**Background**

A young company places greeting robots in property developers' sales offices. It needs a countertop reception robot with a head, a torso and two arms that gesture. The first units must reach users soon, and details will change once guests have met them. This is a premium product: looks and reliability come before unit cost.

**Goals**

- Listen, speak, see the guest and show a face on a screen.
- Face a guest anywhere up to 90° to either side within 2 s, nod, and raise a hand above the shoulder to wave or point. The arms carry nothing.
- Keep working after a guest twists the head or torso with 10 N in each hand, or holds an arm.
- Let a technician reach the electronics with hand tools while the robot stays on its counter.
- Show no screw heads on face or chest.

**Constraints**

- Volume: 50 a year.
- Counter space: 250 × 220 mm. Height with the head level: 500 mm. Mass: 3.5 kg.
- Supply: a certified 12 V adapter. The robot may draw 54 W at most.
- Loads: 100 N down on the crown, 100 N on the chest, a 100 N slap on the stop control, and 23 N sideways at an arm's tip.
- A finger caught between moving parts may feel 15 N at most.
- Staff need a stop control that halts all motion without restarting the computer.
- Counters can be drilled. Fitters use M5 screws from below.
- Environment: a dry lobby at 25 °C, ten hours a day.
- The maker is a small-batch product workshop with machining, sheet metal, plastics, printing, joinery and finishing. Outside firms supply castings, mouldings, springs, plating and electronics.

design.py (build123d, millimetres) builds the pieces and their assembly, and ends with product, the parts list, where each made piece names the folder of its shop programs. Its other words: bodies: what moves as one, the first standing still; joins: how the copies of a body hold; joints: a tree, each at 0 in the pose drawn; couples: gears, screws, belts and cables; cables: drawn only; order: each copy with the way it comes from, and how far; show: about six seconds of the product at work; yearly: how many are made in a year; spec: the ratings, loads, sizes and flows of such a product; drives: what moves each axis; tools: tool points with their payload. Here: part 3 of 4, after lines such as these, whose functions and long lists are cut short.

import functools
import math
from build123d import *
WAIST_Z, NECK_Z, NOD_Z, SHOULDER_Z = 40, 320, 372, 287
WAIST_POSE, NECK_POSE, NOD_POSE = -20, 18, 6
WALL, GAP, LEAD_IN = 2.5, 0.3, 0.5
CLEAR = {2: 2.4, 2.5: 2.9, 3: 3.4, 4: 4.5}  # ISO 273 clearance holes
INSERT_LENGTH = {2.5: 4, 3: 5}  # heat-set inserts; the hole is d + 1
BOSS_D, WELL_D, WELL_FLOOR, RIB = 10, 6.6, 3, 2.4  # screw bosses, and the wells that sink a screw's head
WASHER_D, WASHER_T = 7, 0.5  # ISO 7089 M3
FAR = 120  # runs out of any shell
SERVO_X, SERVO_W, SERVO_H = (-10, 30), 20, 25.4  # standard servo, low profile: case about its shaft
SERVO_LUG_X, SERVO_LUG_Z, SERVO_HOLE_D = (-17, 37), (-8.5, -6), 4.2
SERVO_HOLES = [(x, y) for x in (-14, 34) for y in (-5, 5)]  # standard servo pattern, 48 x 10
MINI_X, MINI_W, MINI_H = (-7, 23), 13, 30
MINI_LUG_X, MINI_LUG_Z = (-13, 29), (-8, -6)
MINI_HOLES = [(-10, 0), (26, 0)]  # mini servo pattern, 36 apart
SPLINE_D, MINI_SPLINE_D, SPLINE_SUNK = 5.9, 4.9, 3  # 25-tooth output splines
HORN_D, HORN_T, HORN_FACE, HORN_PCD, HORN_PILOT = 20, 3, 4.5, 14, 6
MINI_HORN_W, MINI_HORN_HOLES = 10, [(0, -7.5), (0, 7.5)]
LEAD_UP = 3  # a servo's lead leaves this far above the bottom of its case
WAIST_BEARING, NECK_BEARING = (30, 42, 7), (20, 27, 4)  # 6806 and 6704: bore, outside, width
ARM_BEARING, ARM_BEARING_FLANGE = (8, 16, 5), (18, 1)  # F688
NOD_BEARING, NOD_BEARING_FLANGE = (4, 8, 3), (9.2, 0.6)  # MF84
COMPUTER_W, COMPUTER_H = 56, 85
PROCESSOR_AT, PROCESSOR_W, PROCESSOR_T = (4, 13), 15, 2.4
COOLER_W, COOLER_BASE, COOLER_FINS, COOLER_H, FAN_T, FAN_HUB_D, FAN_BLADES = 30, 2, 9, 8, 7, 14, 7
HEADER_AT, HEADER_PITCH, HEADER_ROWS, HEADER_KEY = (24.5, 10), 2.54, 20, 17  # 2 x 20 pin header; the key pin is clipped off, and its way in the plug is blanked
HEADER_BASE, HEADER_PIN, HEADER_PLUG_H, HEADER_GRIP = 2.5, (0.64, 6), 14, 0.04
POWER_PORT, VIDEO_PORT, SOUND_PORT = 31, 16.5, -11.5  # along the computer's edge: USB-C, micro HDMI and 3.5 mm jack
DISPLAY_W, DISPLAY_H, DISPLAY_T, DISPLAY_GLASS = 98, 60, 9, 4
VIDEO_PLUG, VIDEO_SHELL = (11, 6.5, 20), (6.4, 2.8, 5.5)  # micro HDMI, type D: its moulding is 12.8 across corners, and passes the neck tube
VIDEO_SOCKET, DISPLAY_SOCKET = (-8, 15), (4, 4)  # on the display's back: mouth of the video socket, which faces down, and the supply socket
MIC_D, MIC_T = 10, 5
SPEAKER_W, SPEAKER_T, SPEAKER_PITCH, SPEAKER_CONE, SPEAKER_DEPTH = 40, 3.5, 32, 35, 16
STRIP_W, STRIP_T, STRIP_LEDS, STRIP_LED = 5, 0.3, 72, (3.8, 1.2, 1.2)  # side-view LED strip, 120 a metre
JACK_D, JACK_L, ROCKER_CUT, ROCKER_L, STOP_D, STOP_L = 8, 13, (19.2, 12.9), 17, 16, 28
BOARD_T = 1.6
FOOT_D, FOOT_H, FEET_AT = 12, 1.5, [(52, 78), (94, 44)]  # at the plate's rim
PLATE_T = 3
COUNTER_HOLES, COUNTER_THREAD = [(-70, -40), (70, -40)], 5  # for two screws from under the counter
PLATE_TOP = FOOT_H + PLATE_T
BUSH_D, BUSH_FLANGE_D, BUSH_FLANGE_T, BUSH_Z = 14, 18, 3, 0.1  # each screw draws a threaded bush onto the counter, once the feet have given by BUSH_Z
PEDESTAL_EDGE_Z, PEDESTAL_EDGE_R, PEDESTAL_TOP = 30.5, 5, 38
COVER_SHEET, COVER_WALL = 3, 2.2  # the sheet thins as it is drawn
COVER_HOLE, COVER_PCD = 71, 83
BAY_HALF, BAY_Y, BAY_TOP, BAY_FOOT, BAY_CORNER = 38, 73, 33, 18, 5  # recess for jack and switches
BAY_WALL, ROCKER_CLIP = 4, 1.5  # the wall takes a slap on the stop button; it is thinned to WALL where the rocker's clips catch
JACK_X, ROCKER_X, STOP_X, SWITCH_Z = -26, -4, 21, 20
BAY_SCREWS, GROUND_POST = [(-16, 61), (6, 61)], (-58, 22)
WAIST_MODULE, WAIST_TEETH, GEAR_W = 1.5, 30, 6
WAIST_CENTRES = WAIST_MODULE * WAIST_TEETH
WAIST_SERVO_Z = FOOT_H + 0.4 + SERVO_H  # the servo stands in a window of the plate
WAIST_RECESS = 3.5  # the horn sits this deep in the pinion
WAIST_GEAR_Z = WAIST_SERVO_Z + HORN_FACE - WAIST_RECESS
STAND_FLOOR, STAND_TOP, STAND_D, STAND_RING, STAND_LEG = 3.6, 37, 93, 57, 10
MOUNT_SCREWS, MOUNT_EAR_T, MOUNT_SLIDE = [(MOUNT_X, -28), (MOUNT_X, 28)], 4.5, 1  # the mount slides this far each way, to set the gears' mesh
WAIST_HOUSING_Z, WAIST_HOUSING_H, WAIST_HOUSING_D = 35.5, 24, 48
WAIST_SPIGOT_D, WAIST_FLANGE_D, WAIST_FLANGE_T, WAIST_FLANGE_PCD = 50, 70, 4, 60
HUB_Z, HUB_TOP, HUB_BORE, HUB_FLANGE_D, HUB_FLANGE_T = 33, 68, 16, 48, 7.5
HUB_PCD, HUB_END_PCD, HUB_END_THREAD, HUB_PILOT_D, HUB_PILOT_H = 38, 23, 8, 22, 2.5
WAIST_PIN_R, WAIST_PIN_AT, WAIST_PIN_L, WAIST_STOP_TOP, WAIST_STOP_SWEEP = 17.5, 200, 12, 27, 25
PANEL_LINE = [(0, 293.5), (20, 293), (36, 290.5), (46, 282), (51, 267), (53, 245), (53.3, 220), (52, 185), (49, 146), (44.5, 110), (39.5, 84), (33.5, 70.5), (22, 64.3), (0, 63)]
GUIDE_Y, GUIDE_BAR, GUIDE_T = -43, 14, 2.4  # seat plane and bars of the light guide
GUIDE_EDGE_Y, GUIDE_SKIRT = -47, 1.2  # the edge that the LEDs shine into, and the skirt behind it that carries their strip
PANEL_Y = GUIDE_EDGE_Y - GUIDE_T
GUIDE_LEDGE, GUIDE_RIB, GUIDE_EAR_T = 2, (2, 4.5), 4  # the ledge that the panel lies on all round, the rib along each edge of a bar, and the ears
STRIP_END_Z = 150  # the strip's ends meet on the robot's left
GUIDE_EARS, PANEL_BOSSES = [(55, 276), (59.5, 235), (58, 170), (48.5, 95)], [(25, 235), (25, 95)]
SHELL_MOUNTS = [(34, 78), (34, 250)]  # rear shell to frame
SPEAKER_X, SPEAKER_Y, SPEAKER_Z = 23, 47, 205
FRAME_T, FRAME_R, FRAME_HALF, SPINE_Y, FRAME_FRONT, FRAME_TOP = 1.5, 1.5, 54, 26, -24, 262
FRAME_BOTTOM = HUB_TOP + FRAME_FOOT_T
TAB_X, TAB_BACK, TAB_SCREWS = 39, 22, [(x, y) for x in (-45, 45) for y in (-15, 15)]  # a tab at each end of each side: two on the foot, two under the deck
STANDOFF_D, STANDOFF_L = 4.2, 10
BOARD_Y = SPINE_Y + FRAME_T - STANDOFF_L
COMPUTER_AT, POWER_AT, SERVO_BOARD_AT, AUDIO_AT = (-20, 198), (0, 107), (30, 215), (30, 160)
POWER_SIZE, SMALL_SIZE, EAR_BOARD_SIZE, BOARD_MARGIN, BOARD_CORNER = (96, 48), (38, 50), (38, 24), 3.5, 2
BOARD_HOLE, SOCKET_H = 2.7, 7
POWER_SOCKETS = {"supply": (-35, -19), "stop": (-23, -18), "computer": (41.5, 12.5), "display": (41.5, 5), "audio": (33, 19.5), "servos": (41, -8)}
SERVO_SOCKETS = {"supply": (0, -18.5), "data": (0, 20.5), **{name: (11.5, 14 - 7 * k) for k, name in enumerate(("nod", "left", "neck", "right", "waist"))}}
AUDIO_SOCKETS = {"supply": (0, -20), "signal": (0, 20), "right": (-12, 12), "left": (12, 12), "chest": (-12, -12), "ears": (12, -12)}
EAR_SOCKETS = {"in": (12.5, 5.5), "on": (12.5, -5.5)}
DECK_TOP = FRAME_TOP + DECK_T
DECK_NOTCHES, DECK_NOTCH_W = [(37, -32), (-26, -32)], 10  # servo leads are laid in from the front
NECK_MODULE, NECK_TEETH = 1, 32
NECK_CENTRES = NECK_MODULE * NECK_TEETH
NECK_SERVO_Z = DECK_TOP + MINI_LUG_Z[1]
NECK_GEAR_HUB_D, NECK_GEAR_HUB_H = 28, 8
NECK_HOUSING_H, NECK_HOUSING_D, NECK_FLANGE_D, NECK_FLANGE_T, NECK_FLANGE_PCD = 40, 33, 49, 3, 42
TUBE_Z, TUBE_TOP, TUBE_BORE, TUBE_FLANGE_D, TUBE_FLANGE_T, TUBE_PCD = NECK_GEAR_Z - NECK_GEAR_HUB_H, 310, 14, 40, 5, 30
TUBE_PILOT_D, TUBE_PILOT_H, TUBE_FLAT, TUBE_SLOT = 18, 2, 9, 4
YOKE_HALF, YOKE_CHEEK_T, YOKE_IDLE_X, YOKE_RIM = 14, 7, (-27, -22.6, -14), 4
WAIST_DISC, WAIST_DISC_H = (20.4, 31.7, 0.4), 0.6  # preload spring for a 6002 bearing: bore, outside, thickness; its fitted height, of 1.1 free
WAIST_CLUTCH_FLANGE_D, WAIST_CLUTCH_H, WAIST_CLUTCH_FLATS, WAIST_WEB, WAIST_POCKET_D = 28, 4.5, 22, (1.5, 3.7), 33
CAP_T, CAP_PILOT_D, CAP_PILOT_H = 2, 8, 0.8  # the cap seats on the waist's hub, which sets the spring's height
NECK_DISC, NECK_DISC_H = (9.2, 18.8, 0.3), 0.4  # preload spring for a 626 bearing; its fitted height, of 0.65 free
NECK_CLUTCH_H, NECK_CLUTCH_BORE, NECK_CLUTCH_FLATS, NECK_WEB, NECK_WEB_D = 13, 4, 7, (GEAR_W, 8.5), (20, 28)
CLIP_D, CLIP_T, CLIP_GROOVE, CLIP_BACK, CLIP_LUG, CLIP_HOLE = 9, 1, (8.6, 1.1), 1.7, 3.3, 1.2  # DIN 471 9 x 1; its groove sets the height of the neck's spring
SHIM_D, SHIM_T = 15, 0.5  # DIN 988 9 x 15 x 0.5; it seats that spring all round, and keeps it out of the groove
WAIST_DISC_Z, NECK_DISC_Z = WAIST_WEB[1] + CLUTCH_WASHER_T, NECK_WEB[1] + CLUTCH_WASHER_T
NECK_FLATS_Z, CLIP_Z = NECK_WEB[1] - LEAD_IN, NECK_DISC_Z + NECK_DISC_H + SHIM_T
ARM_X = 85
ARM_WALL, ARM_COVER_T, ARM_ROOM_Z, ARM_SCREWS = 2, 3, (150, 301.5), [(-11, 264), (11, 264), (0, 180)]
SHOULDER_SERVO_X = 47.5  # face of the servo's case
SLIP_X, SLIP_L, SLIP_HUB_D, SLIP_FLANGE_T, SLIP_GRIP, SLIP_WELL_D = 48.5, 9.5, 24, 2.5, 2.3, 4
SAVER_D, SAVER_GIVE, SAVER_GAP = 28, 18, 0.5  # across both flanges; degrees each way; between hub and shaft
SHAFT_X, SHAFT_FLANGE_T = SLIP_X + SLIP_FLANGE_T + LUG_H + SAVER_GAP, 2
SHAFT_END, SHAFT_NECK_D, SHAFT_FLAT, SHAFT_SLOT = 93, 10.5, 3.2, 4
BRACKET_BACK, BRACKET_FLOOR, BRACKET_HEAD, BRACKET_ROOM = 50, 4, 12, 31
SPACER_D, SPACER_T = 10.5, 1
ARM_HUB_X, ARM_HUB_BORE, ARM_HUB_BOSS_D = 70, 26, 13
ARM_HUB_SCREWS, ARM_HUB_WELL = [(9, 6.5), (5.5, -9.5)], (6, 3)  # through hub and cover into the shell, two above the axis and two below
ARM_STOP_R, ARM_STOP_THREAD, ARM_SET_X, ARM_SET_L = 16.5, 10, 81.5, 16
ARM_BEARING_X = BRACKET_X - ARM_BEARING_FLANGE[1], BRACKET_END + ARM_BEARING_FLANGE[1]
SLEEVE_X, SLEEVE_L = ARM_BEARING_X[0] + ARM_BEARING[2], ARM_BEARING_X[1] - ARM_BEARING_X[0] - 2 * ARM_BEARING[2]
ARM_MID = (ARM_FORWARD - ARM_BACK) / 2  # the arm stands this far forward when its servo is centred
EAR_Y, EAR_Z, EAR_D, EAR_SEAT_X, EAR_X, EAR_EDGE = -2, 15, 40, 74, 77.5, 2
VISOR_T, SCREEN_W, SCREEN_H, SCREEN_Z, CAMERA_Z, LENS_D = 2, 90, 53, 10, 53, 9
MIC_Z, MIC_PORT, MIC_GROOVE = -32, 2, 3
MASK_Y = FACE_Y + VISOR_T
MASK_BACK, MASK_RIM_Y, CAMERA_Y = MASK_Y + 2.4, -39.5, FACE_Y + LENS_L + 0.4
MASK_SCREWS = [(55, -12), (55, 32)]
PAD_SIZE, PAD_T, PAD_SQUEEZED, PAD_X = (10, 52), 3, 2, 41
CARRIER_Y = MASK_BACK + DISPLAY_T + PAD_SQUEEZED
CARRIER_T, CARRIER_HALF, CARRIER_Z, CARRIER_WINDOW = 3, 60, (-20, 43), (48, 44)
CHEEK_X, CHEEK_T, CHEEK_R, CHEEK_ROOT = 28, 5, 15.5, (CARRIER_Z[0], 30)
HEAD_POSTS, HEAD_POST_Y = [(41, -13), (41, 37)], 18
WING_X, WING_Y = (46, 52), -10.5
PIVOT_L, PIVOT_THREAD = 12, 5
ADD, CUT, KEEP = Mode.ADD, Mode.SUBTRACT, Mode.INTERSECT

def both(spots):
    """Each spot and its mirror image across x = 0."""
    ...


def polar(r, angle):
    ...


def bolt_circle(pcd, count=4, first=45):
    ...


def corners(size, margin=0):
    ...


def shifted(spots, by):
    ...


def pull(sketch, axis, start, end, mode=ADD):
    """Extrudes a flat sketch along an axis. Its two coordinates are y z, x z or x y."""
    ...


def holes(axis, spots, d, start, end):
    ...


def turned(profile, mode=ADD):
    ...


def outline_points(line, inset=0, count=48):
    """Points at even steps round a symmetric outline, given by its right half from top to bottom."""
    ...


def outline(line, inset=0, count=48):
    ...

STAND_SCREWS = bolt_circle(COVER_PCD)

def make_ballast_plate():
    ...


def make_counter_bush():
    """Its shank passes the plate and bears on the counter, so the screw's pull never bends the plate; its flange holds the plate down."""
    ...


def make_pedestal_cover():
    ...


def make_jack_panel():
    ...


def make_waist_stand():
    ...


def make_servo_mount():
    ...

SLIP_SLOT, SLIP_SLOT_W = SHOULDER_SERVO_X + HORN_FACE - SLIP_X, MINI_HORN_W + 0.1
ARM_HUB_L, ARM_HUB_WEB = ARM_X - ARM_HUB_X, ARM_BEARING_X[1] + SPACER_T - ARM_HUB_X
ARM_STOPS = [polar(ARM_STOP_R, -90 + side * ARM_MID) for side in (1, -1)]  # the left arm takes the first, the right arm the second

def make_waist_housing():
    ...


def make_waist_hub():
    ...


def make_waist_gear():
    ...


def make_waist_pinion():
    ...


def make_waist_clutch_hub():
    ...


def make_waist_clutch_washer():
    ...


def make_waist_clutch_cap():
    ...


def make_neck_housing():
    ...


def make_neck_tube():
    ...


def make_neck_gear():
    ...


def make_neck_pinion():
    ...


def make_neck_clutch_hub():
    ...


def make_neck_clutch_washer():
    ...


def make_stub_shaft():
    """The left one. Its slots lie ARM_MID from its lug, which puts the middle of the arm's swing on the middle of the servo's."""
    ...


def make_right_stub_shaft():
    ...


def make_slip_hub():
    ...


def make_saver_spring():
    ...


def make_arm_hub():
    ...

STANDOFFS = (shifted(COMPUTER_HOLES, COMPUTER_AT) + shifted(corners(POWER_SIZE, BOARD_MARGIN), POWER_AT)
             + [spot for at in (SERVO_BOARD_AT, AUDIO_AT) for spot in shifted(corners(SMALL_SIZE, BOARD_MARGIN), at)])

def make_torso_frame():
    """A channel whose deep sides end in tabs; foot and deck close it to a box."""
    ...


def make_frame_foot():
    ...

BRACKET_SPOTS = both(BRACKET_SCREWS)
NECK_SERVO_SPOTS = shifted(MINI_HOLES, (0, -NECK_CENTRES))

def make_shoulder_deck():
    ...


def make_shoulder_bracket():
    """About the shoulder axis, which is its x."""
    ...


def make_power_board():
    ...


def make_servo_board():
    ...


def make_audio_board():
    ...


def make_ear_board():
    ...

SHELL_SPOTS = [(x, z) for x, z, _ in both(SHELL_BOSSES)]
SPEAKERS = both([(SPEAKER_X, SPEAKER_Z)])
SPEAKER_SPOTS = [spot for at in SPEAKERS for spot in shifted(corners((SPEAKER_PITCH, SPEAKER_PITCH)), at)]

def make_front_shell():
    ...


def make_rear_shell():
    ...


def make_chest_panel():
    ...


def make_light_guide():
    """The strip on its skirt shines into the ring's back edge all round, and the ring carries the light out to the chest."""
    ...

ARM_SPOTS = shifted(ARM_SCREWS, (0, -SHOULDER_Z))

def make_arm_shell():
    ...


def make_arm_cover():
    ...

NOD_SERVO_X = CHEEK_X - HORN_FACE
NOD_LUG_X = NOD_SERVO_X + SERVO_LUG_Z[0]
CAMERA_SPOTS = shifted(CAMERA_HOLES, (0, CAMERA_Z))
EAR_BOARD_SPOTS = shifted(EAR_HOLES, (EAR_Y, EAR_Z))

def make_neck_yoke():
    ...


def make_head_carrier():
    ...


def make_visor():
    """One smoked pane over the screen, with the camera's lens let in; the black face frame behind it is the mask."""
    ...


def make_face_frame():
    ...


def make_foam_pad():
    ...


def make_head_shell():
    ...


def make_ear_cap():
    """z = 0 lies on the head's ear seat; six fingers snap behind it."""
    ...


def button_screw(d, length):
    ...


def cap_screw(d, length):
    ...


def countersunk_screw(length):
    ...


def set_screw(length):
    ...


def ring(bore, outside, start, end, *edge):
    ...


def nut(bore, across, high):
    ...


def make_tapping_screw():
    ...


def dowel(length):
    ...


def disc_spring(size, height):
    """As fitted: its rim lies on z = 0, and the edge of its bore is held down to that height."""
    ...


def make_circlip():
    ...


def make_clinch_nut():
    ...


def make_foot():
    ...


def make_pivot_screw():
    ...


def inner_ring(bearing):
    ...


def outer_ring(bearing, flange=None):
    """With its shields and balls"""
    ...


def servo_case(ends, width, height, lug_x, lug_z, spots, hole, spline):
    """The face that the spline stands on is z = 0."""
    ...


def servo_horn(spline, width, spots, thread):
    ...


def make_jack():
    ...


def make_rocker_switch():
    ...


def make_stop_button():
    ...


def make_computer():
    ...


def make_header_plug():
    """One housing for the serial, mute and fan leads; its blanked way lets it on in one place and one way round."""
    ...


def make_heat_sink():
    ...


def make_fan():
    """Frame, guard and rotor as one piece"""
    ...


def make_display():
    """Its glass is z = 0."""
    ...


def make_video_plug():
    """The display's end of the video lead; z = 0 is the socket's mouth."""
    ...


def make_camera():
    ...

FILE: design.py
def make_speaker():
    with BuildPart() as speaker:
        with BuildSketch():
            RectangleRounded(SPEAKER_W, SPEAKER_W, 4)
        extrude(amount=SPEAKER_T)
        turned([(0, SPEAKER_T), (SPEAKER_CONE / 2, SPEAKER_T), (11, 9), (11, SPEAKER_DEPTH, 1), (0, SPEAKER_DEPTH)])
        turned([(0, 0), (SPEAKER_CONE / 2 - 1, 0), (5, 5), (0, 4)], CUT)
        holes("z", corners((SPEAKER_PITCH, SPEAKER_PITCH)), CLEAR[3], 0, SPEAKER_T)
    return speaker.part


def make_microphone():
    with BuildPart() as microphone:
        turned([(0, 0), (MIC_D / 2, 0, LEAD_IN), (MIC_D / 2, MIC_T), (0, MIC_T)])
    return microphone.part


def make_light_strip():
    """As it is stuck round the light guide's skirt, its LEDs facing forward."""
    front, (long, high, deep) = GUIDE_EDGE_Y + 0.1, STRIP_LED
    spots = outline_points(PANEL_LINE, STRIP_T / 2 + high / 2, STRIP_LEDS)
    with BuildSketch() as band:
        add(outline(PANEL_LINE, 0, 72))
        add(outline(PANEL_LINE, STRIP_T, 72), mode=CUT)
        with Locations((0, STRIP_END_Z)):
            Rectangle(FAR, long, align=(Align.MIN, Align.CENTER), mode=CUT)
    with BuildSketch() as leds:
        for before, spot, after in zip(spots[-1:] + spots, spots, spots[1:] + spots[:1]):
            if spot.X < 0 or abs(spot.Y - STRIP_END_Z) > long:
                with Locations(Location(spot, math.degrees(math.atan2((after - before).Y, (after - before).X)))):
                    Rectangle(long, high)
    with BuildPart() as strip:
        pull(band.sketch, "y", front, front + STRIP_W)
        pull(leds.sketch, "y", front, front + deep)
    return strip.part


# ================================================================ where everything sits
TORSO = Location()
PEDESTAL = Rot(0, 0, -WAIST_POSE)
NECK = Pos(0, 0, NOD_Z) * Rot(0, 0, NECK_POSE)
HEAD = NECK * Rot(-NOD_POSE, 0, 0)
LEFT, RIGHT = Pos(0, 0, SHOULDER_Z), Pos(0, 0, SHOULDER_Z) * Rot(0, 0, 180)
SIDES = {"left": LEFT, "right": RIGHT}
HORNS = {"left": LEFT * Rot(ARM_MID, 0, 0), "right": RIGHT * Rot(-ARM_MID, 0, 0)}  # with its arm hanging, a horn stands ARM_MID back from its servo's centre
SHAFTS = {"left": "Stub shaft-1", "right": "Right stub shaft-1"}
WAIST_STACK = ["Waist clutch hub-1", "Waist pinion-1", "Waist clutch washer-1", "Waist disc spring-1", "Waist clutch cap-1"]  # from the horn outward
NECK_STACK = ["Neck clutch hub-1", "Neck pinion-1", "Neck clutch washer-1", "Neck disc spring-1", "Shim-1", "Circlip-1"]
WAIST_SERVO = PEDESTAL * Pos(WAIST_CENTRES, 0, WAIST_SERVO_Z)
WAIST_HORN = WAIST_SERVO * Rot(0, 0, 180 / WAIST_TEETH - WAIST_POSE)  # a gap of the pinion meets a tooth of the gear
NECK_SERVO = Pos(0, -NECK_CENTRES, NECK_SERVO_Z) * Rot(180, 0, 0)
NECK_HORN = NECK_SERVO * Rot(0, 0, 180 / NECK_TEETH + NECK_POSE)
WAIST_CLUTCH, NECK_CLUTCH = WAIST_HORN * Pos(0, 0, HORN_FACE - WAIST_RECESS), NECK_HORN * Pos(0, 0, HORN_FACE - HORN_T)
NECK_SPINDLE = NECK * Pos(0, 0, TUBE_Z - NOD_Z)


def on(axis, spots, level, way=1, frame=TORSO):
    """Places on a face across an axis, with their z along it (way 1) or against it (way -1)."""
    flip = Rot(0, 0, 0) if (way > 0) == (axis != "y") else Rot(0, 180, 0)
    plane = {"x": Plane.YZ.offset(level), "y": Plane.XZ.offset(-level), "z": Plane.XY.offset(level)}[axis]
    return [frame * plane.location * Pos(u, v) * flip for u, v in spots]


def at(axis, level, way=1, frame=TORSO, spot=(0, 0)):
    return on(axis, [spot], level, way, frame)[0]


BOARDS = {name: at("y", BOARD_Y, -1, spot=spot) for name, spot in (("computer", COMPUTER_AT), ("power", POWER_AT), ("servo", SERVO_BOARD_AT), ("audio", AUDIO_AT))}
EAR_BOARDS = [HEAD * Rot(0, turn, 0) * at("x", WING_X[1], spot=(EAR_Y, z)) for turn, z in ((0, EAR_Z), (180, -EAR_Z))]
VIDEO_Y, VIDEO_Z = MASK_BACK + DISPLAY_T + VIDEO_PLUG[1] / 2 + LEAD_IN, SCREEN_Z + VIDEO_SOCKET[1]
BUTTON_3, BUTTON_25, BONDED_INSERT = "Screw M3x8", "Screw M2.5x6", "Bonded insert M3"
RESIN_HOSTS = ("Front shell", "Rear shell", "Chest panel", "Arm shell")
FITTINGS = {}  # job: piece, body, places, and the copy that it is pressed or stuck into


def fit(job, piece, body, places, host=None):
    FITTINGS[job] = (piece, body, places, host)


def screwed(job, size, body, host, axis, spots, face, way, grip, frame=TORSO, screw=None):
    """Inserts in the host's face, and the screws that hold something of that grip on it."""
    fit(job + " inserts", BONDED_INSERT if host.startswith(RESIN_HOSTS) else f"Insert M{size}", body, on(axis, spots, face, way, frame), host)
    fit(job, screw or {3: BUTTON_3, 2.5: BUTTON_25}[size], body, on(axis, spots, face + way * grip, way, frame))


fit("feet", "Foot", "pedestal", on("z", [spot for x, y in FEET_AT for spot in corners((2 * x, 2 * y))], FOOT_H, 1, PEDESTAL), "Ballast plate-1")
fit("counter bushes", "Counter bush", "pedestal", on("z", COUNTER_HOLES, BUSH_Z, 1, PEDESTAL), "Ballast plate-1")
for job, host, spots in (("stand", "Waist stand-1", STAND_SCREWS), ("jack panel", "Jack panel-1", BAY_SCREWS)):
    screwed(job, 3, "pedestal", host, "z", spots, PLATE_TOP, -1, PLATE_T, PEDESTAL, "Countersunk screw M3x8")
for job, screw, spots, level in (("ground", "Screw M3x4", [GROUND_POST], PLATE_TOP), ("servo mount", BUTTON_3, MOUNT_SCREWS, PLATE_TOP + MOUNT_EAR_T)):
    fit(job + " washers", "Washer M3", "pedestal", on("z", spots, level, 1, PEDESTAL))
    fit(job, screw, "pedestal", on("z", spots, level + WASHER_T, 1, PEDESTAL))
screwed("waist servo", 3, "pedestal", "Servo mount-1", "z", shifted(SERVO_HOLES, (WAIST_CENTRES, 0)), WAIST_SERVO_Z + SERVO_LUG_Z[0], 1, SERVO_LUG_Z[1] - SERVO_LUG_Z[0], PEDESTAL)
screwed("waist housing", 3, "pedestal", "Waist stand-1", "z", bolt_circle(WAIST_FLANGE_PCD), STAND_TOP, 1, WAIST_FLANGE_T, PEDESTAL)
screwed("cover", 3, "pedestal", "Waist stand-1", "z", bolt_circle(COVER_PCD), PEDESTAL_TOP - COVER_WALL, 1, COVER_WALL, PEDESTAL)
fit("waist clutch", "Countersunk screw M3x6", "waist pinion", on("z", bolt_circle(HORN_PCD), WAIST_CLUTCH_H + CAP_T, 1, WAIST_CLUTCH))
fit("waist gear", "Screw M3x10", "torso", on("z", bolt_circle(HUB_END_PCD), WAIST_GEAR_Z, -1))
fit("waist pin", "Stop pin 3x12", "torso", on("z", [polar(WAIST_PIN_R, WAIST_PIN_AT)], WAIST_GEAR_Z + GEAR_W - WAIST_PIN_L), "Waist gear-1")
fit("frame", "Screw M4x10", "torso", on("z", bolt_circle(HUB_PCD), FRAME_BOTTOM))
fit("frame foot nuts", "Clinch nut", "torso", on("z", TAB_SCREWS, FRAME_BOTTOM + FRAME_T), "Torso frame-1")
fit("frame foot", BUTTON_3, "torso", on("z", TAB_SCREWS, HUB_TOP, -1))
fit("standoffs", "Standoff", "torso", on("y", STANDOFFS, SPINE_Y + FRAME_T, -1), "Torso frame-1")
fit("boards", BUTTON_25, "torso", on("y", STANDOFFS, BOARD_Y - BOARD_T, -1))
fit("deck nuts", "Clinch nut", "torso", on("z", TAB_SCREWS, FRAME_TOP - FRAME_T, -1), "Torso frame-1")
fit("deck", "Screw M3x10", "torso", on("z", TAB_SCREWS, DECK_TOP))
screwed("neck housing", 3, "torso", "Shoulder deck-1", "z", bolt_circle(NECK_FLANGE_PCD), DECK_TOP, 1, NECK_FLANGE_T)
fit("neck servo", "Tapping screw", "torso", on("z", NECK_SERVO_SPOTS, NECK_SERVO_Z - MINI_LUG_Z[0]))
screwed("brackets", 3, "torso", "Shoulder deck-1", "z", BRACKET_SPOTS, DECK_TOP, 1, BRACKET_FLOOR)
fit("neck clutch", "Screw M2x6", "neck pinion", on("z", MINI_HORN_HOLES, NECK_WEB[0], 1, NECK_CLUTCH))
screwed("yoke", 3, "neck", "Neck yoke-1", "z", bolt_circle(TUBE_PCD), TUBE_TOP - NOD_Z, -1, TUBE_FLANGE_T, NECK, "Screw M3x10")
screwed("nod servo", 3, "neck", "Neck yoke-1", "x", SERVO_HOLES, NOD_LUG_X, 1, SERVO_LUG_Z[1] - SERVO_LUG_Z[0], NECK)
fit("pivot inserts", "Insert M3", "neck", [at("x", YOKE_IDLE_X[2], 1, NECK)], "Neck yoke-1")
fit("pivot", "Pivot screw", "neck", [at("x", YOKE_IDLE_X[2] - PIVOT_THREAD - PIVOT_L, -1, NECK)])
fit("nod horn", BUTTON_3, "head", on("x", bolt_circle(HORN_PCD), CHEEK_X + CHEEK_T, 1, HEAD))
screwed("camera", 2.5, "head", "Face frame-1", "y", CAMERA_SPOTS, CAMERA_Y, 1, BOARD_T, HEAD)
screwed("face", 3, "head", "Face frame-1", "y", both(MASK_SCREWS), CARRIER_Y, 1, CARRIER_T, HEAD)
screwed("head shell", 3, "head", "Head carrier-1", "y", both(HEAD_POSTS), HEAD_POST_Y, 1, WELL_FLOOR, HEAD)
fit("pads", "Foam pad", "head", on("y", both([(PAD_X, SCREEN_Z)]), CARRIER_Y, -1, HEAD), "Head carrier-1")
screwed("speakers", 3, "torso", "Rear shell-1", "y", SPEAKER_SPOTS, SPEAKER_Y, -1, SPEAKER_T)
screwed("rear shell", 3, "torso", "Rear shell-1", "y", both(SHELL_MOUNTS), SPINE_Y + FRAME_T, -1, FRAME_T)
screwed("chest panel", 3, "torso", "Chest panel-1", "y", both(PANEL_BOSSES), PANEL_Y, 1, GUIDE_T)
screwed("light guide", 3, "torso", "Front shell-1", "y", both(GUIDE_EARS), GUIDE_Y, 1, GUIDE_EAR_T, screw="Screw M3x10")
screwed("front shell", 3, "torso", "Front shell-1", "y", SHELL_SPOTS, 0, 1, WELL_FLOOR)
for k, (side, frame) in enumerate(SIDES.items()):
    way, arm = 1 - 2 * k, side + " arm"
    screwed(side + " ear", 2.5, "head", "Head carrier-1", "x", EAR_BOARD_SPOTS, way * WING_X[1], way, BOARD_T, HEAD)
    fit(side + " neck gear", "Set screw M3x5", "neck", on("x", [(0, NECK_GEAR_HUB_H / 2)], way * (TUBE_FLAT + 5), way, NECK_SPINDLE))
    fit(side + " servo", "Tapping screw", "torso", on("x", MINI_HOLES, SHOULDER_SERVO_X + MINI_LUG_Z[1], 1, frame))
    fit(side + " slip hub", "Screw M2x6", arm, on("x", MINI_HORN_HOLES, SLIP_X + SLIP_SLOT + SLIP_GRIP, 1, HORNS[side]))
    screwed(side + " arm hub", 3, arm, f"Arm shell-{k + 1}", "x", both(ARM_HUB_SCREWS), ARM_X + ARM_COVER_T, -1, ARM_COVER_T + ARM_HUB_L - ARM_HUB_WEB - ARM_HUB_WELL[1], frame, "Cap screw M3x12")
    fit(side + " stop", "Stop screw M3x10", arm, on("x", [ARM_STOPS[k]], ARM_HUB_X, -1, frame))
    screwed(arm, 3, arm, f"Arm shell-{k + 1}", "x", ARM_SPOTS, ARM_X + ARM_COVER_T, -1, ARM_COVER_T, frame, "Countersunk screw M3x8")
    for end, to in (("front", -1), ("back", 1)):
        fit(f"{side} {end} set screw", "Set screw M3x16", arm, on("y", [(ARM_SET_X, 0)], to * way * (SHAFT_FLAT + ARM_SET_L), to * way, frame))


def every(piece, shape):
    return [place * shape for name, _, places, _ in FITTINGS.values() if name == piece for place in places]


def copies(job):
    """The names of a job's copies."""
    piece, before = FITTINGS[job][0], list(FITTINGS)[:list(FITTINGS).index(job)]
    first = 1 + sum(len(FITTINGS[other][2]) for other in before if FITTINGS[other][0] == piece)
    return [f"{piece}-{first + k}" for k in range(len(FITTINGS[job][2]))]


def world(frame, point):
    return [round(v, 3) for v in (frame * Pos(*point)).position]


def heading(frame, way):
    return [round(v, 5) for v in (frame * Pos(*way)).position - frame.position]


# ================================================================ order of assembly
# Screws in horns, gears, hubs and the nod pivot have a nylon locking patch. Each servo is centred before its horn goes on, square to its case.
# A shoulder servo is then run back by ARM_MID, to where it is drawn; there the slots of its side's stub shaft stand upright and take the hanging arm. The arm uses 79 of the servo's 90 degrees each way.
# The waist servo's mount stands slid back until the waist is in; then it is pushed up against a paper strip in the mesh, and screwed down from above. The neck servo is set likewise, in its lug holes.
# The clutches go together dry. Each is tried with a torque gauge, its hub held, before its drive goes in: 0.5 to 0.8 N m at the waist, 0.16 to 0.27 N m at the neck.
# The video lead is the first through the neck, display end foremost; the smaller plugs follow beside it.
# Service: off the counter, four screws free the ballast plate with the waist servo and the jack panel; on it, the plate stays and torso and pedestal cover come off upward; the front shell uncovers the boards, the head shell the nod servo; two set screws free an arm.
UP, DOWN, FRONT, BACK, OUT, IN = (0, 0, 1), (0, 0, -1), (0, -1, 0), (0, 1, 0), (1, 0, 0), (-1, 0, 0)


def put(names, way=None, travel=30, frame=TORSO):
    step = {"put": [names] if isinstance(names, str) else names}
    return step | {"from": heading(frame, way), "travel": travel} if way else step


def drive(*jobs):
    """Each job's screws, inserts or pins go in along their own axis."""
    return [put(copies(job), UP, 20, FITTINGS[job][2][0]) for job in jobs]


def group(name, first, *steps):
    return {"group": name, "steps": [put(first), *steps]}


def pair(name, k):
    return [f"{name} outer ring-{k}", f"{name} inner ring-{k}"]


def shoulder_steps(k, side, frame):
    lift = [heading(frame, move) for move in ((3, 0, 0), (3, 0, MINI_W), (60, 0, MINI_W))]
    return [put(f"Mini servo-{k + 1}", UP) | {"path": lift}, *drive(side + " servo"), put(f"Mini horn-{k + 1}", OUT, 20, frame),
            group(side + " slip hub", f"Slip hub-{k}", put(f"Saver spring-{k}", OUT, 15, frame)), put(f"@{side} slip hub", OUT, 30, frame), *drive(side + " slip hub"),
            group(side + " shoulder", f"Shoulder bracket-{k}", put(pair("Shoulder bearing", 2 * k - 1), IN, 25, frame), put(SHAFTS[side], IN, 50, frame),
                  put(f"Bearing sleeve-{k}", OUT, 35, frame), put(pair("Shoulder bearing", 2 * k), OUT, 30, frame)),
            put(f"@{side} shoulder", OUT, 30, frame)]


def arm_steps(k, side, frame):
    return [group(side + " arm hub", f"Arm hub-{k}", *drive(side + " stop")),
            group(side + " arm", f"Arm shell-{k}", *drive(side + " arm inserts", side + " arm hub inserts"), put(f"Arm cover-{k}", IN, 20, frame), *drive(side + " arm"),
                  put(f"@{side} arm hub", IN, 20, frame), *drive(side + " arm hub")),
            put(f"Spacer-{k}", OUT, 30, frame), put(f"@{side} arm", OUT, 30, frame), *drive(side + " front set screw", side + " back set screw")]


ORDER = [
    put("Ballast plate-1"), put(copies("feet"), DOWN, 10), *drive("counter bushes", "ground washers", "ground"),
    group("jack panel", "Jack panel-1", *drive("jack panel inserts"), put("Power jack-1", BACK, 40, PEDESTAL), put("Jack nut-1", FRONT, 20, PEDESTAL),
          put("Stop button-1", BACK, 50, PEDESTAL), put("Button nut-1", FRONT, 30, PEDESTAL), put("Rocker switch-1", BACK, 40, PEDESTAL)),
    put("@jack panel", UP, 40), *drive("jack panel"),
    group("waist drive", "Servo mount-1", *drive("waist servo inserts"), put(["Standard servo-1", "Standard horn-1"], UP, 40), *drive("waist servo"),
          *[put(name, UP) for name in WAIST_STACK], *drive("waist clutch")),
    put("@waist drive", UP, 40),
    group("stand", "Waist stand-1", *drive("stand inserts", "waist housing inserts", "cover inserts")), put("@stand", UP, 40), *drive("stand"),
    group("waist gear", "Waist gear-1", put(copies("waist pin"), DOWN, 15)),
    group("waist", "Waist housing-1", put(pair("Waist bearing", 1), DOWN), put(pair("Waist bearing", 2), UP), put("Waist hub-1", UP, 40), put("@waist gear", DOWN), *drive("waist gear")),
    put("@waist", UP), *drive("waist housing", "servo mount washers", "servo mount"), put("Pedestal cover-1", UP, 80), *drive("cover"),
    group("frame", "Torso frame-1", *drive("deck nuts", "frame foot nuts"), put(copies("standoffs"), BACK, 15), put("Frame foot-1", DOWN), *drive("frame foot")), put("@frame", UP), *drive("frame"),
    put(["Computer-1", "Power board-1", "Servo board-1", "Audio board-1"], FRONT, 60), *drive("boards"), put(["Heat sink-1", "Fan-1"], FRONT, 50), put("Header plug-1", FRONT, 50),
    group("neck housing", "Neck housing-1", put(pair("Neck bearing", 1), DOWN), put(pair("Neck bearing", 2), UP)),
    group("neck", "Neck yoke-1", *drive("yoke inserts", "nod servo inserts", "pivot inserts"), put("Neck tube-1", DOWN), *drive("yoke")),
    group("neck drive", ["Mini servo-1", "Mini horn-1"], put(NECK_STACK[0], DOWN), *drive("neck clutch"), *[put(name, DOWN) for name in NECK_STACK[1:]]),
    group("deck", "Shoulder deck-1", *drive("neck housing inserts", "brackets inserts"), put("@neck housing", UP), *drive("neck housing"), put("@neck", UP, 70),
          put("Neck gear-1", DOWN), *drive("left neck gear", "right neck gear"), put("@neck drive", FRONT), *drive("neck servo")),
    put("@deck", UP), *drive("deck"),
    *shoulder_steps(1, "left", LEFT), *shoulder_steps(2, "right", RIGHT), *drive("brackets"),
    put(["Standard servo-2", "Standard horn-2"], OUT, 40, NECK), *drive("nod servo"),
    group("carrier", "Head carrier-1", *drive("head shell inserts", "left ear inserts", "right ear inserts", "pads"), put(pair("Nod bearing", 1), OUT, 20, HEAD)),
    put("@carrier", (0, *polar(1, 135)), 70, HEAD), *drive("nod horn"), *drive("pivot"),
    group("face", "Face frame-1", *drive("camera inserts", "face inserts"), put("Visor-1", FRONT, 10, HEAD), put("Microphone-1", BACK, 25, HEAD), put("Camera-1", BACK, 30, HEAD), *drive("camera"),
          put("Display-1", BACK, 25, HEAD), put("Video plug-1") | {"path": [heading(HEAD, (0, 0, -8)), heading(HEAD, (0, 30, -8))]}),
    put("@face", FRONT, 30, HEAD), *drive("face"),
    put("Ear board-1", OUT, 30, HEAD), put("Ear board-2", IN, 30, HEAD), *drive("left ear", "right ear"),
    put("Head shell-1", BACK, 100, HEAD), *drive("head shell"), put("Ear cap-1", OUT, 20, HEAD), put("Ear cap-2", IN, 20, HEAD),
    group("rear shell", "Rear shell-1", *drive("speakers inserts", "rear shell inserts"), put(["Speaker-1", "Speaker-2"], FRONT, 50), *drive("speakers")),
    put("@rear shell", BACK, 80), *drive("rear shell"),
    group("chest", "Chest panel-1", *drive("chest panel inserts")),
    group("light guide", "Light guide-1", put("Light strip-1", BACK, 25), put("@chest", FRONT), *drive("chest panel")),
    group("front shell", "Front shell-1", *drive("light guide inserts", "front shell inserts"), put("@light guide", BACK, 70), *drive("light guide")),
    put("@front shell", FRONT, 80), *drive("front shell"),
    *arm_steps(1, "left", LEFT), *arm_steps(2, "right", RIGHT),
]

# ================================================================ wiring
# The small plugs, the ground lead's ring terminal, the spare loop in the pedestal, the braided sleeves in waist and neck and the ties on stand, foot and yoke are not drawn;
# the computer takes right-angle plugs
FRAMES = {"pedestal": PEDESTAL, "torso": TORSO, "neck": NECK, "head": HEAD}

def lead(d, colours, pitch=0, **legs):
    """Wires side by side through corner points on each body in turn, bent at three and a half diameters."""
    points = [(body, Vector(world(FRAMES[body], p))) for body, leg in legs.items() for p in leg]
    ways = [(b - a).normalized() for (_, a), (_, b) in zip(points, points[1:])]
    across, colours = Vector(1, 0, 0) if ways[0] == Vector(FRONT) else Plane((0, 0, 0), z_dir=ways[0]).x_dir, colours.split()  # a socket's pins lie along x
    through, half = [(*points[0], ways[0], across)], (len(colours) - 1) / 2
    for (body, corner), before, after in zip(points[1:], ways, ways[1:]):
        angle = before.get_angle(after)
        reach, onward = (3.5 * d + half * pitch) * math.tan(math.radians(angle) / 2), across.rotate(Axis((0, 0, 0), before.cross(after)), angle)
        through += [(body, corner - before * reach, before, across), (body, corner + after * reach, after, onward)] if reach > 0.5 else [(body, corner, after, onward)]
        across = onward
    through.append((*points[-1], ways[-1], across))
    return [{"d": d, "finish": colour + " rubber", "through": [[body, [round(v, 2) for v in p + side * pitch * (k - half)], [round(v, 3) for v in way]] for body, p, way, side in through]}
            for k, colour in enumerate(colours)]


def plug(board, spot, y, high=SOCKET_H):
    """From a board's socket straight forward to y."""
    x, top, z = world(BOARDS[board], (*spot, BOARD_T + high))
    return [(x, top, z), (x, y, z)]


def to_plug(board, spot, y):
    return plug(board, spot, y)[::-1]


def header(pin, y):
    """From that pin's row of the header plug straight forward to y."""
    return plug("computer", (HEADER_AT[0], HEADER_AT[1] + ((HEADER_ROWS - 1) / 2 - (pin - 1) // 2) * HEADER_PITCH), y, HEADER_BASE + HEADER_PLUG_H)


def up_the_waist(angle, low, high):
    """The corner under the hub and the one above it, for a lead that lies at that angle in the bore."""
    return (*polar(4.3, angle), low), (*polar(4.3, angle - WAIST_POSE), high)


def up_the_neck(angle, low, high):
    return (*polar(3.7, angle + NECK_POSE), low), (*polar(3.7, angle), high)


SERVO_LEAD, PAIR = (1, "brown red orange", 1.1), (1.2, "red black", 1.4)  # flat three-wire and two-wire leads
JACK_TAIL, ROCKER_TAIL, STOP_TAIL = BAY_Y - JACK_L, BAY_Y - ROCKER_L, BAY_Y - STOP_L
PLUS, MINUS, STOP_OUT, STOP_BACK, WAIST_LEAD = (up_the_waist(*lane) for lane in ((150, 13, 78), (215, 9.5, 83), (90, 15, 85), (20, 18, 79), (290, 12, 95)))
VIDEO, USB, DISPLAY_SUPPLY, NOD_LEAD, EAR_LEAD = (up_the_neck(*lane) for lane in ((180, 233, -36), (108, 232, -34), (252, 240, -38), (324, 238, -30), (36, 241, -42)))
WAIST_LEAD_Z, MINI_LEAD_X, MINI_LEAD_Z, NOD_LEAD_X = WAIST_SERVO_Z - SERVO_H + LEAD_UP, SHOULDER_SERVO_X - MINI_H + LEAD_UP, NECK_SERVO_Z + MINI_H - LEAD_UP, NOD_SERVO_X - SERVO_H + LEAD_UP
COMPUTER_EDGE, COMPUTER_END, PORT_Y = COMPUTER_AT[0] - COMPUTER_W / 2 - 1, COMPUTER_AT[1] - COMPUTER_H / 2 - 2, BOARD_Y - BOARD_T - 2
DISPLAY_BACK, CAMERA_BACK, EAR_PLUG_X, EAR_PLUG_Y = MASK_BACK + DISPLAY_T + SOCKET_H, CAMERA_Y + BOARD_T + 3, WING_X[1] + BOARD_T + 2.5, EAR_Y + EAR_BOARD_SIZE[0] / 2
((LEFT_NOTCH, NOTCH_Y), (RIGHT_NOTCH, _)), EAR_PLUG_Z = DECK_NOTCHES, EAR_SOCKETS["in"][1]
STRIP_END = min(outline_points(PANEL_LINE, STRIP_T, 8 * STRIP_LEDS), key=lambda p: math.dist((p.X, p.Y), (FRAME_HALF, STRIP_END_Z - 3)))
STRIP_Y = GUIDE_EDGE_Y + STRIP_W / 2
FAN_LEAD, FAN_FACE = (PROCESSOR_AT[0] + COOLER_W / 2 - 3, PROCESSOR_AT[1] + COOLER_W / 2 - 4), PROCESSOR_T + COOLER_H + FAN_T
CABLES = [
    # supply, stop button and chassis ground
    *lead(1.7, "red", pedestal=[(JACK_X + 2, JACK_TAIL, SWITCH_Z), (JACK_X + 2, 47, SWITCH_Z), (ROCKER_X - 3, 47, SWITCH_Z), (ROCKER_X - 3, ROCKER_TAIL, SWITCH_Z)]),
    *lead(1.7, "red", pedestal=[(ROCKER_X + 3, ROCKER_TAIL, SWITCH_Z), (ROCKER_X + 3, 42, SWITCH_Z), (1, 18, 13), PLUS[0]],
          torso=[PLUS[1], (-31, -12, 80), *to_plug("power", shifted([POWER_SOCKETS["supply"]], (-2.5, 0))[0], -8)]),
    *lead(1.7, "black", pedestal=[(JACK_X - 2, JACK_TAIL, SWITCH_Z), (JACK_X - 2, 47, SWITCH_Z - 3), (-1, 38, 13), (3, 24, 9.5), MINUS[0]],
          torso=[MINUS[1], (-20, -16, 86), *to_plug("power", shifted([POWER_SOCKETS["supply"]], (2.5, 0))[0], -8)]),
    *lead(1.5, "yellow", pedestal=[(STOP_X - 2, STOP_TAIL, SWITCH_Z), (STOP_X - 2, 39, SWITCH_Z), (6, 28, 15), STOP_OUT[0]],
          torso=[STOP_OUT[1], (-8, -10, 93), *to_plug("power", shifted([POWER_SOCKETS["stop"]], (-1.5, 0))[0], -10)]),
    *lead(1.5, "yellow", pedestal=[(STOP_X + 2, STOP_TAIL, SWITCH_Z), (STOP_X + 2, 37, SWITCH_Z), (10, 26, 18), STOP_BACK[0]],
          torso=[STOP_BACK[1], (-3, -7, 88), *to_plug("power", shifted([POWER_SOCKETS["stop"]], (1.5, 0))[0], -5)]),
    *lead(1.5, "green", pedestal=[(JACK_X, JACK_TAIL, SWITCH_Z + 2), (JACK_X, 50, SWITCH_Z + 2), (*GROUND_POST, SWITCH_Z), (*GROUND_POST, PLATE_TOP + WASHER_T + 1.65)]),
    # rails and signals between the boards
    *lead(1.7, "red black", 4, torso=plug("power", POWER_SOCKETS["servos"], -20) + to_plug("servo", SERVO_SOCKETS["supply"], -20)),
    *lead(*PAIR, torso=[*plug("power", POWER_SOCKETS["computer"], -8), (0, -32, 135), (-57, -32, COMPUTER_AT[1] + POWER_PORT), (-57, PORT_Y, COMPUTER_AT[1] + POWER_PORT), (COMPUTER_EDGE, PORT_Y, COMPUTER_AT[1] + POWER_PORT)]),
    *lead(0.8, "red black", 1, torso=header(4, -6) + plug("computer", FAN_LEAD, -6, FAN_FACE)[::-1]),
    *lead(*PAIR, torso=plug("power", POWER_SOCKETS["audio"], 0) + to_plug("audio", AUDIO_SOCKETS["supply"], 0)),
    *lead(1, "white green black", 2, torso=header(10, -7) + to_plug("servo", SERVO_SOCKETS["data"], -10)),
    *lead(2.2, "grey", torso=[(COMPUTER_EDGE, PORT_Y, COMPUTER_AT[1] + SOUND_PORT), (-61, PORT_Y, COMPUTER_AT[1] + SOUND_PORT), (-61, -30, 180), *to_plug("audio", AUDIO_SOCKETS["signal"], -30)]),
    *lead(1, "blue", torso=header(36, -5) + to_plug("audio", shifted([AUDIO_SOCKETS["signal"]], (-3, 0))[0], -5)),
    # servos: waist, head turn, left and right shoulder, nod
    *lead(*SERVO_LEAD, pedestal=[(WAIST_CENTRES + SERVO_X[0], 0, WAIST_LEAD_Z), (33, 0, WAIST_LEAD_Z), (30, 0, 6.7), (22, 0, 6.7), (12, 0, 11), WAIST_LEAD[0]],
          torso=[WAIST_LEAD[1], (8, -19, 125), (14, -21, 190), *to_plug("servo", SERVO_SOCKETS["waist"], -14)]),
    *lead(*SERVO_LEAD, torso=[(MINI_X[0], -NECK_CENTRES, MINI_LEAD_Z), (RIGHT_NOTCH + 2.5, NOTCH_Y, MINI_LEAD_Z), (RIGHT_NOTCH + 2.5, NOTCH_Y, 240), *to_plug("servo", SERVO_SOCKETS["neck"], -28)]),
    *lead(*SERVO_LEAD, torso=[(MINI_LEAD_X, MINI_X[0], SHOULDER_Z), (MINI_LEAD_X, -17, SHOULDER_Z), (LEFT_NOTCH, NOTCH_Y, SHOULDER_Z), (LEFT_NOTCH, NOTCH_Y, 245), *to_plug("servo", SERVO_SOCKETS["left"], -33)]),
    *lead(*SERVO_LEAD, torso=[(-MINI_LEAD_X, -MINI_X[0], SHOULDER_Z), (-MINI_LEAD_X, 16, SHOULDER_Z), (RIGHT_NOTCH - 2.5, 16, 298), (RIGHT_NOTCH - 2.5, NOTCH_Y, 298), (RIGHT_NOTCH - 2.5, NOTCH_Y, 230),
                                             *to_plug("servo", SERVO_SOCKETS["right"], -24)]),
    *lead(*SERVO_LEAD, torso=[*plug("servo", SERVO_SOCKETS["nod"], -5), NOD_LEAD[0]], neck=[NOD_LEAD[1], (NOD_LEAD_X, -22, -21), (NOD_LEAD_X, -22, 0), (NOD_LEAD_X, SERVO_X[0], 0)]),
    # speakers and lights
    *lead(*PAIR, torso=[(SPEAKER_X + 11, SPEAKER_Y - 11, SPEAKER_Z), (59, SPEAKER_Y - 11, SPEAKER_Z), (59, -6, 175), *to_plug("audio", AUDIO_SOCKETS["left"], -6)]),
    *lead(*PAIR, torso=[(-SPEAKER_X - 11, SPEAKER_Y - 11, SPEAKER_Z), (-59, SPEAKER_Y - 11, SPEAKER_Z), (-59, 26, 172), (-59, -2, 172), *to_plug("audio", AUDIO_SOCKETS["right"], -2)]),
    *lead(1.2, "red black", 2, torso=[*plug("audio", AUDIO_SOCKETS["chest"], STRIP_Y), (STRIP_END.X, STRIP_Y, STRIP_END.Y)]),
    *lead(*PAIR, torso=[*plug("audio", AUDIO_SOCKETS["ears"], -13), (38, -13, 200), (12, 1, 235), EAR_LEAD[0]], neck=[EAR_LEAD[1], (-10, 9, -16)],
          head=[(-10, 8, 6), (-11, 29, 9), (-EAR_PLUG_X, 29, EAR_Z - EAR_PLUG_Z), (-EAR_PLUG_X, EAR_PLUG_Y, EAR_Z - EAR_PLUG_Z)]),
    *lead(*PAIR, head=[(-EAR_PLUG_X, EAR_PLUG_Y, EAR_Z + EAR_PLUG_Z), (-EAR_PLUG_X, 27, EAR_Z + EAR_PLUG_Z), (-28, 27, 30), (-22, 6, 44), (22, 6, 44), (28, 27, 30),
                       (EAR_PLUG_X, 27, EAR_Z + EAR_PLUG_Z), (EAR_PLUG_X, EAR_PLUG_Y, EAR_Z + EAR_PLUG_Z)]),
    # display, camera and microphone
    *lead(3.2, "black", torso=[(COMPUTER_EDGE, PORT_Y, COMPUTER_AT[1] + VIDEO_PORT), (-66, PORT_Y, COMPUTER_AT[1] + VIDEO_PORT), (-66, -10, 233), VIDEO[0]], neck=[VIDEO[1]],
          head=[(VIDEO_SOCKET[0], -3, -6.5), (VIDEO_SOCKET[0], VIDEO_Y, -6.5), (VIDEO_SOCKET[0], VIDEO_Y, VIDEO_Z - VIDEO_PLUG[2])]),
    *lead(*PAIR, torso=[*plug("power", POWER_SOCKETS["display"], -14), (6, -18, 222), DISPLAY_SUPPLY[0]], neck=[DISPLAY_SUPPLY[1]],
          head=[(-2, -17, -12), (DISPLAY_SOCKET[0], -21, SCREEN_Z + DISPLAY_SOCKET[1]), (DISPLAY_SOCKET[0], DISPLAY_BACK, SCREEN_Z + DISPLAY_SOCKET[1])]),
    *lead(3, "black", torso=[(COMPUTER_AT[0] - 1, PORT_Y - 8, COMPUTER_END), (COMPUTER_AT[0] - 1, PORT_Y - 8, 140), (-38, -12, 140), (-38, -12, 175), (-38, 4, 205), (-38, 4, 232), USB[0]], neck=[USB[1]],
          head=[(-6, 5, -12), (-6, 5, 22), (-4, -12, CAMERA_Z), (-4, CAMERA_BACK, CAMERA_Z)]),
    *lead(0.8, "red black", 1, head=[(MIC_D / 2, -41, MIC_Z), (34, -41, MIC_Z), (52, -41, -26), (64, -41, -17), (63, -41, 36), (48, -40, 50), (22, -26, CAMERA_Z), (4, -26, CAMERA_Z), (4, CAMERA_BACK, CAMERA_Z)]),
]

if __name__ == "__main__":
    standard_servo = servo_case(SERVO_X, SERVO_W, SERVO_H, SERVO_LUG_X, SERVO_LUG_Z, SERVO_HOLES, SERVO_HOLE_D, SPLINE_D)
    standard_horn = servo_horn(SPLINE_D, 2 * HORN_D, bolt_circle(HORN_PCD), 3)
    mini_servo = servo_case(MINI_X, MINI_W, MINI_H, MINI_LUG_X, MINI_LUG_Z, MINI_HOLES, CLEAR[2.5], MINI_SPLINE_D)
    mini_horn = servo_horn(MINI_SPLINE_D, MINI_HORN_W, MINI_HORN_HOLES, 2)
    waist_bearings = [Pos(0, 0, WAIST_HOUSING_Z + up) for up in (0, WAIST_HOUSING_H - WAIST_BEARING[2])]
    neck_bearings = [Pos(0, 0, FRAME_TOP + up) for up in (0, NECK_HOUSING_H - NECK_BEARING[2])]
    nod_bearing = at("x", NOD_BEARING_FLANGE[1] - NOD_BEARING[2] - CHEEK_X, 1, HEAD)
    arm_bearings = [at("x", x - way * ARM_BEARING[2], way, frame) for frame in SIDES.values() for x, way in zip(ARM_BEARING_X, (-1, 1))]
    shoulders = lambda x, frames=SIDES: [at("x", x, 1, frame) for frame in frames.values()]
    each = lambda places, shape: [place * shape for place in places]
    assembly = Compound(children=[
        PEDESTAL * Pos(0, 0, FOOT_H) * make_ballast_plate(),  # Ballast plate-1
        PEDESTAL * make_pedestal_cover(),  # Pedestal cover-1
        PEDESTAL * make_jack_panel(),  # Jack panel-1
        at("y", BAY_Y, 1, PEDESTAL, (JACK_X, SWITCH_Z)) * make_jack(),  # Power jack-1
        at("y", BAY_Y - BAY_WALL, -1, PEDESTAL, (JACK_X, SWITCH_Z)) * nut(JACK_D, 11, 2),  # Jack nut-1
        at("y", BAY_Y, 1, PEDESTAL, (ROCKER_X, SWITCH_Z)) * make_rocker_switch(),  # Rocker switch-1
        at("y", BAY_Y, 1, PEDESTAL, (STOP_X, SWITCH_Z)) * make_stop_button(),  # Stop button-1
        at("y", BAY_Y - BAY_WALL, -1, PEDESTAL, (STOP_X, SWITCH_Z)) * nut(STOP_D, 19, 3),  # Button nut-1
        PEDESTAL * make_waist_stand(),  # Waist stand-1
        PEDESTAL * make_servo_mount(),  # Servo mount-1
        PEDESTAL * Pos(0, 0, WAIST_HOUSING_Z) * make_waist_housing(),  # Waist housing-1
        *each(waist_bearings, outer_ring(WAIST_BEARING)),  # Waist bearing outer ring
        *each(waist_bearings, inner_ring(WAIST_BEARING)),  # Waist bearing inner ring
        Pos(0, 0, HUB_Z) * make_waist_hub(),  # Waist hub-1
        Pos(0, 0, WAIST_GEAR_Z) * make_waist_gear(),  # Waist gear-1
        WAIST_CLUTCH * make_waist_clutch_hub(),  # Waist clutch hub-1
        WAIST_CLUTCH * make_waist_pinion(),  # Waist pinion-1
        WAIST_CLUTCH * Pos(0, 0, WAIST_WEB[1]) * make_waist_clutch_washer(),  # Waist clutch washer-1
        WAIST_CLUTCH * Pos(0, 0, WAIST_DISC_Z) * disc_spring(WAIST_DISC, WAIST_DISC_H),  # Waist disc spring-1
        WAIST_CLUTCH * Pos(0, 0, WAIST_CLUTCH_H) * make_waist_clutch_cap(),  # Waist clutch cap-1
        *each([WAIST_SERVO, at("x", NOD_SERVO_X, 1, NECK)], standard_servo),  # Standard servo
        *each([WAIST_HORN, at("x", NOD_SERVO_X, 1, HEAD)], standard_horn),  # Standard horn
        *each([NECK_SERVO, *shoulders(SHOULDER_SERVO_X)], mini_servo),  # Mini servo
        *each([NECK_HORN, *shoulders(SHOULDER_SERVO_X, HORNS)], mini_horn),  # Mini horn
        Pos(0, 0, HUB_TOP) * make_frame_foot(),  # Frame foot-1
        TORSO * make_torso_frame(),  # Torso frame-1
        BOARDS["computer"] * make_computer(),  # Computer-1
        BOARDS["computer"] * Pos(*PROCESSOR_AT, BOARD_T + PROCESSOR_T) * make_heat_sink(),  # Heat sink-1
        BOARDS["computer"] * Pos(*PROCESSOR_AT, BOARD_T + PROCESSOR_T + COOLER_H) * make_fan(),  # Fan-1
        BOARDS["computer"] * Pos(*HEADER_AT, BOARD_T + HEADER_BASE) * make_header_plug(),  # Header plug-1
        BOARDS["power"] * make_power_board(),  # Power board-1
        BOARDS["servo"] * make_servo_board(),  # Servo board-1
        BOARDS["audio"] * make_audio_board(),  # Audio board-1
        Pos(0, 0, FRAME_TOP) * make_shoulder_deck(),  # Shoulder deck-1
        Pos(0, 0, FRAME_TOP) * make_neck_housing(),  # Neck housing-1
        *each(neck_bearings, outer_ring(NECK_BEARING)),  # Neck bearing outer ring
        *each(neck_bearings, inner_ring(NECK_BEARING)),  # Neck bearing inner ring
        NECK_SPINDLE * make_neck_tube(),  # Neck tube-1
        NECK_SPINDLE * make_neck_gear(),  # Neck gear-1
        NECK_CLUTCH * make_neck_clutch_hub(),  # Neck clutch hub-1
        NECK_CLUTCH * make_neck_pinion(),  # Neck pinion-1
        NECK_CLUTCH * Pos(0, 0, NECK_WEB[1]) * make_neck_clutch_washer(),  # Neck clutch washer-1
        NECK_CLUTCH * Pos(0, 0, NECK_DISC_Z) * disc_spring(NECK_DISC, NECK_DISC_H),  # Neck disc spring-1
        NECK_CLUTCH * Pos(0, 0, CLIP_Z - SHIM_T) * ring(CLIP_D + 0.1, SHIM_D, 0, SHIM_T),  # Shim-1
        NECK_CLUTCH * Pos(0, 0, CLIP_Z) * make_circlip(),  # Circlip-1
        *each(SIDES.values(), make_shoulder_bracket()),  # Shoulder bracket
        *each(arm_bearings, outer_ring(ARM_BEARING, ARM_BEARING_FLANGE)),  # Shoulder bearing outer ring
        *each(arm_bearings, inner_ring(ARM_BEARING)),  # Shoulder bearing inner ring
        *each(shoulders(SLIP_X, HORNS), make_slip_hub()),  # Slip hub
        *each(shoulders(SHAFT_X - SAVER_GAP / 2, HORNS), make_saver_spring()),  # Saver spring
        at("x", SHAFT_X, 1, HORNS["left"]) * make_stub_shaft(),  # Stub shaft-1
        at("x", SHAFT_X, 1, HORNS["right"]) * make_right_stub_shaft(),  # Right stub shaft-1
        *each(shoulders(SLEEVE_X), ring(ARM_BEARING[0] + 0.1, SPACER_D, 0, SLEEVE_L)),  # Bearing sleeve
        *each(shoulders(ARM_BEARING_X[1]), ring(ARM_BEARING[0] + 0.1, SPACER_D, 0, SPACER_T)),  # Spacer
        *each(shoulders(ARM_HUB_X), make_arm_hub()),  # Arm hub
        *each([frame * Pos(ARM_X, 0, 0) for frame in SIDES.values()], make_arm_shell()),  # Arm shell
        *each([frame * Pos(ARM_X, 0, 0) for frame in SIDES.values()], make_arm_cover()),  # Arm cover
        TORSO * make_front_shell(),  # Front shell-1
        TORSO * make_rear_shell(),  # Rear shell-1
        TORSO * make_chest_panel(),  # Chest panel-1
        TORSO * make_light_guide(),  # Light guide-1
        TORSO * make_light_strip(),  # Light strip-1
        *each(on("y", SPEAKERS, SPEAKER_Y, -1), make_speaker()),  # Speaker
        NECK * make_neck_yoke(),  # Neck yoke-1
        nod_bearing * outer_ring(NOD_BEARING, NOD_BEARING_FLANGE),  # Nod bearing outer ring-1
        nod_bearing * inner_ring(NOD_BEARING),  # Nod bearing inner ring-1
        *every("Pivot screw", make_pivot_screw()),  # Pivot screw
        HEAD * make_head_carrier(),  # Head carrier-1
        HEAD * make_face_frame(),  # Face frame-1
        at("y", MASK_Y, -1, HEAD) * make_visor(),  # Visor-1
        at("y", MASK_BACK, -1, HEAD, (0, SCREEN_Z)) * make_display(),  # Display-1
        HEAD * Pos(VIDEO_SOCKET[0], VIDEO_Y, VIDEO_Z) * make_video_plug(),  # Video plug-1
        *every("Foam pad", make_foam_pad()),  # Foam pad
        at("y", CAMERA_Y, -1, HEAD, (0, CAMERA_Z)) * make_camera(),  # Camera-1
        at("y", MASK_BACK, 1, HEAD, (0, MIC_Z)) * make_microphone(),  # Microphone-1
        *each(EAR_BOARDS, make_ear_board()),  # Ear board
        HEAD * make_head_shell(),  # Head shell-1
        *each([at("x", way * EAR_SEAT_X, way, HEAD, (EAR_Y, EAR_Z)) for way in (1, -1)], make_ear_cap()),  # Ear cap
        *every("Foot", make_foot()),  # Foot
        *every("Counter bush", make_counter_bush()),  # Counter bush
        *every("Screw M4x10", button_screw(4, 10)),  # Screw M4x10
        *every("Screw M3x4", button_screw(3, 4)),  # Screw M3x4
        *every("Screw M3x8", button_screw(3, 8)),  # Screw M3x8
        *every("Screw M3x10", button_screw(3, 10)),  # Screw M3x10
        *every("Screw M2.5x6", button_screw(2.5, 6)),  # Screw M2.5x6
        *every("Screw M2x6", cap_screw(2, 6)),  # Screw M2x6
        *every("Countersunk screw M3x6", countersunk_screw(6)),  # Countersunk screw M3x6
        *every("Countersunk screw M3x8", countersunk_screw(8)),  # Countersunk screw M3x8
        *every("Cap screw M3x12", cap_screw(3, 12)),  # Cap screw M3x12
        *every("Tapping screw", make_tapping_screw()),  # Tapping screw
        *every("Set screw M3x5", set_screw(5)),  # Set screw M3x5
        *every("Set screw M3x16", set_screw(ARM_SET_L)),  # Set screw M3x16
        *every("Washer M3", ring(3.2, WASHER_D, 0, WASHER_T)),  # Washer M3
        *every("Insert M3", ring(3, 4, -INSERT_LENGTH[3], 0)),  # Insert M3
        *every(BONDED_INSERT, ring(3, 4, -INSERT_LENGTH[3], 0)),  # Bonded insert M3
        *every("Insert M2.5", ring(2.5, 3.5, -INSERT_LENGTH[2.5], 0)),  # Insert M2.5
        *every("Standoff", ring(2.5, STANDOFF_D, 0, STANDOFF_L)),  # Standoff
        *every("Clinch nut", make_clinch_nut()),  # Clinch nut
        *every("Stop pin 3x12", dowel(WAIST_PIN_L)),  # Stop pin 3x12
        *every("Stop screw M3x10", cap_screw(3, ARM_STOP_THREAD)),  # Stop screw M3x10
    ])
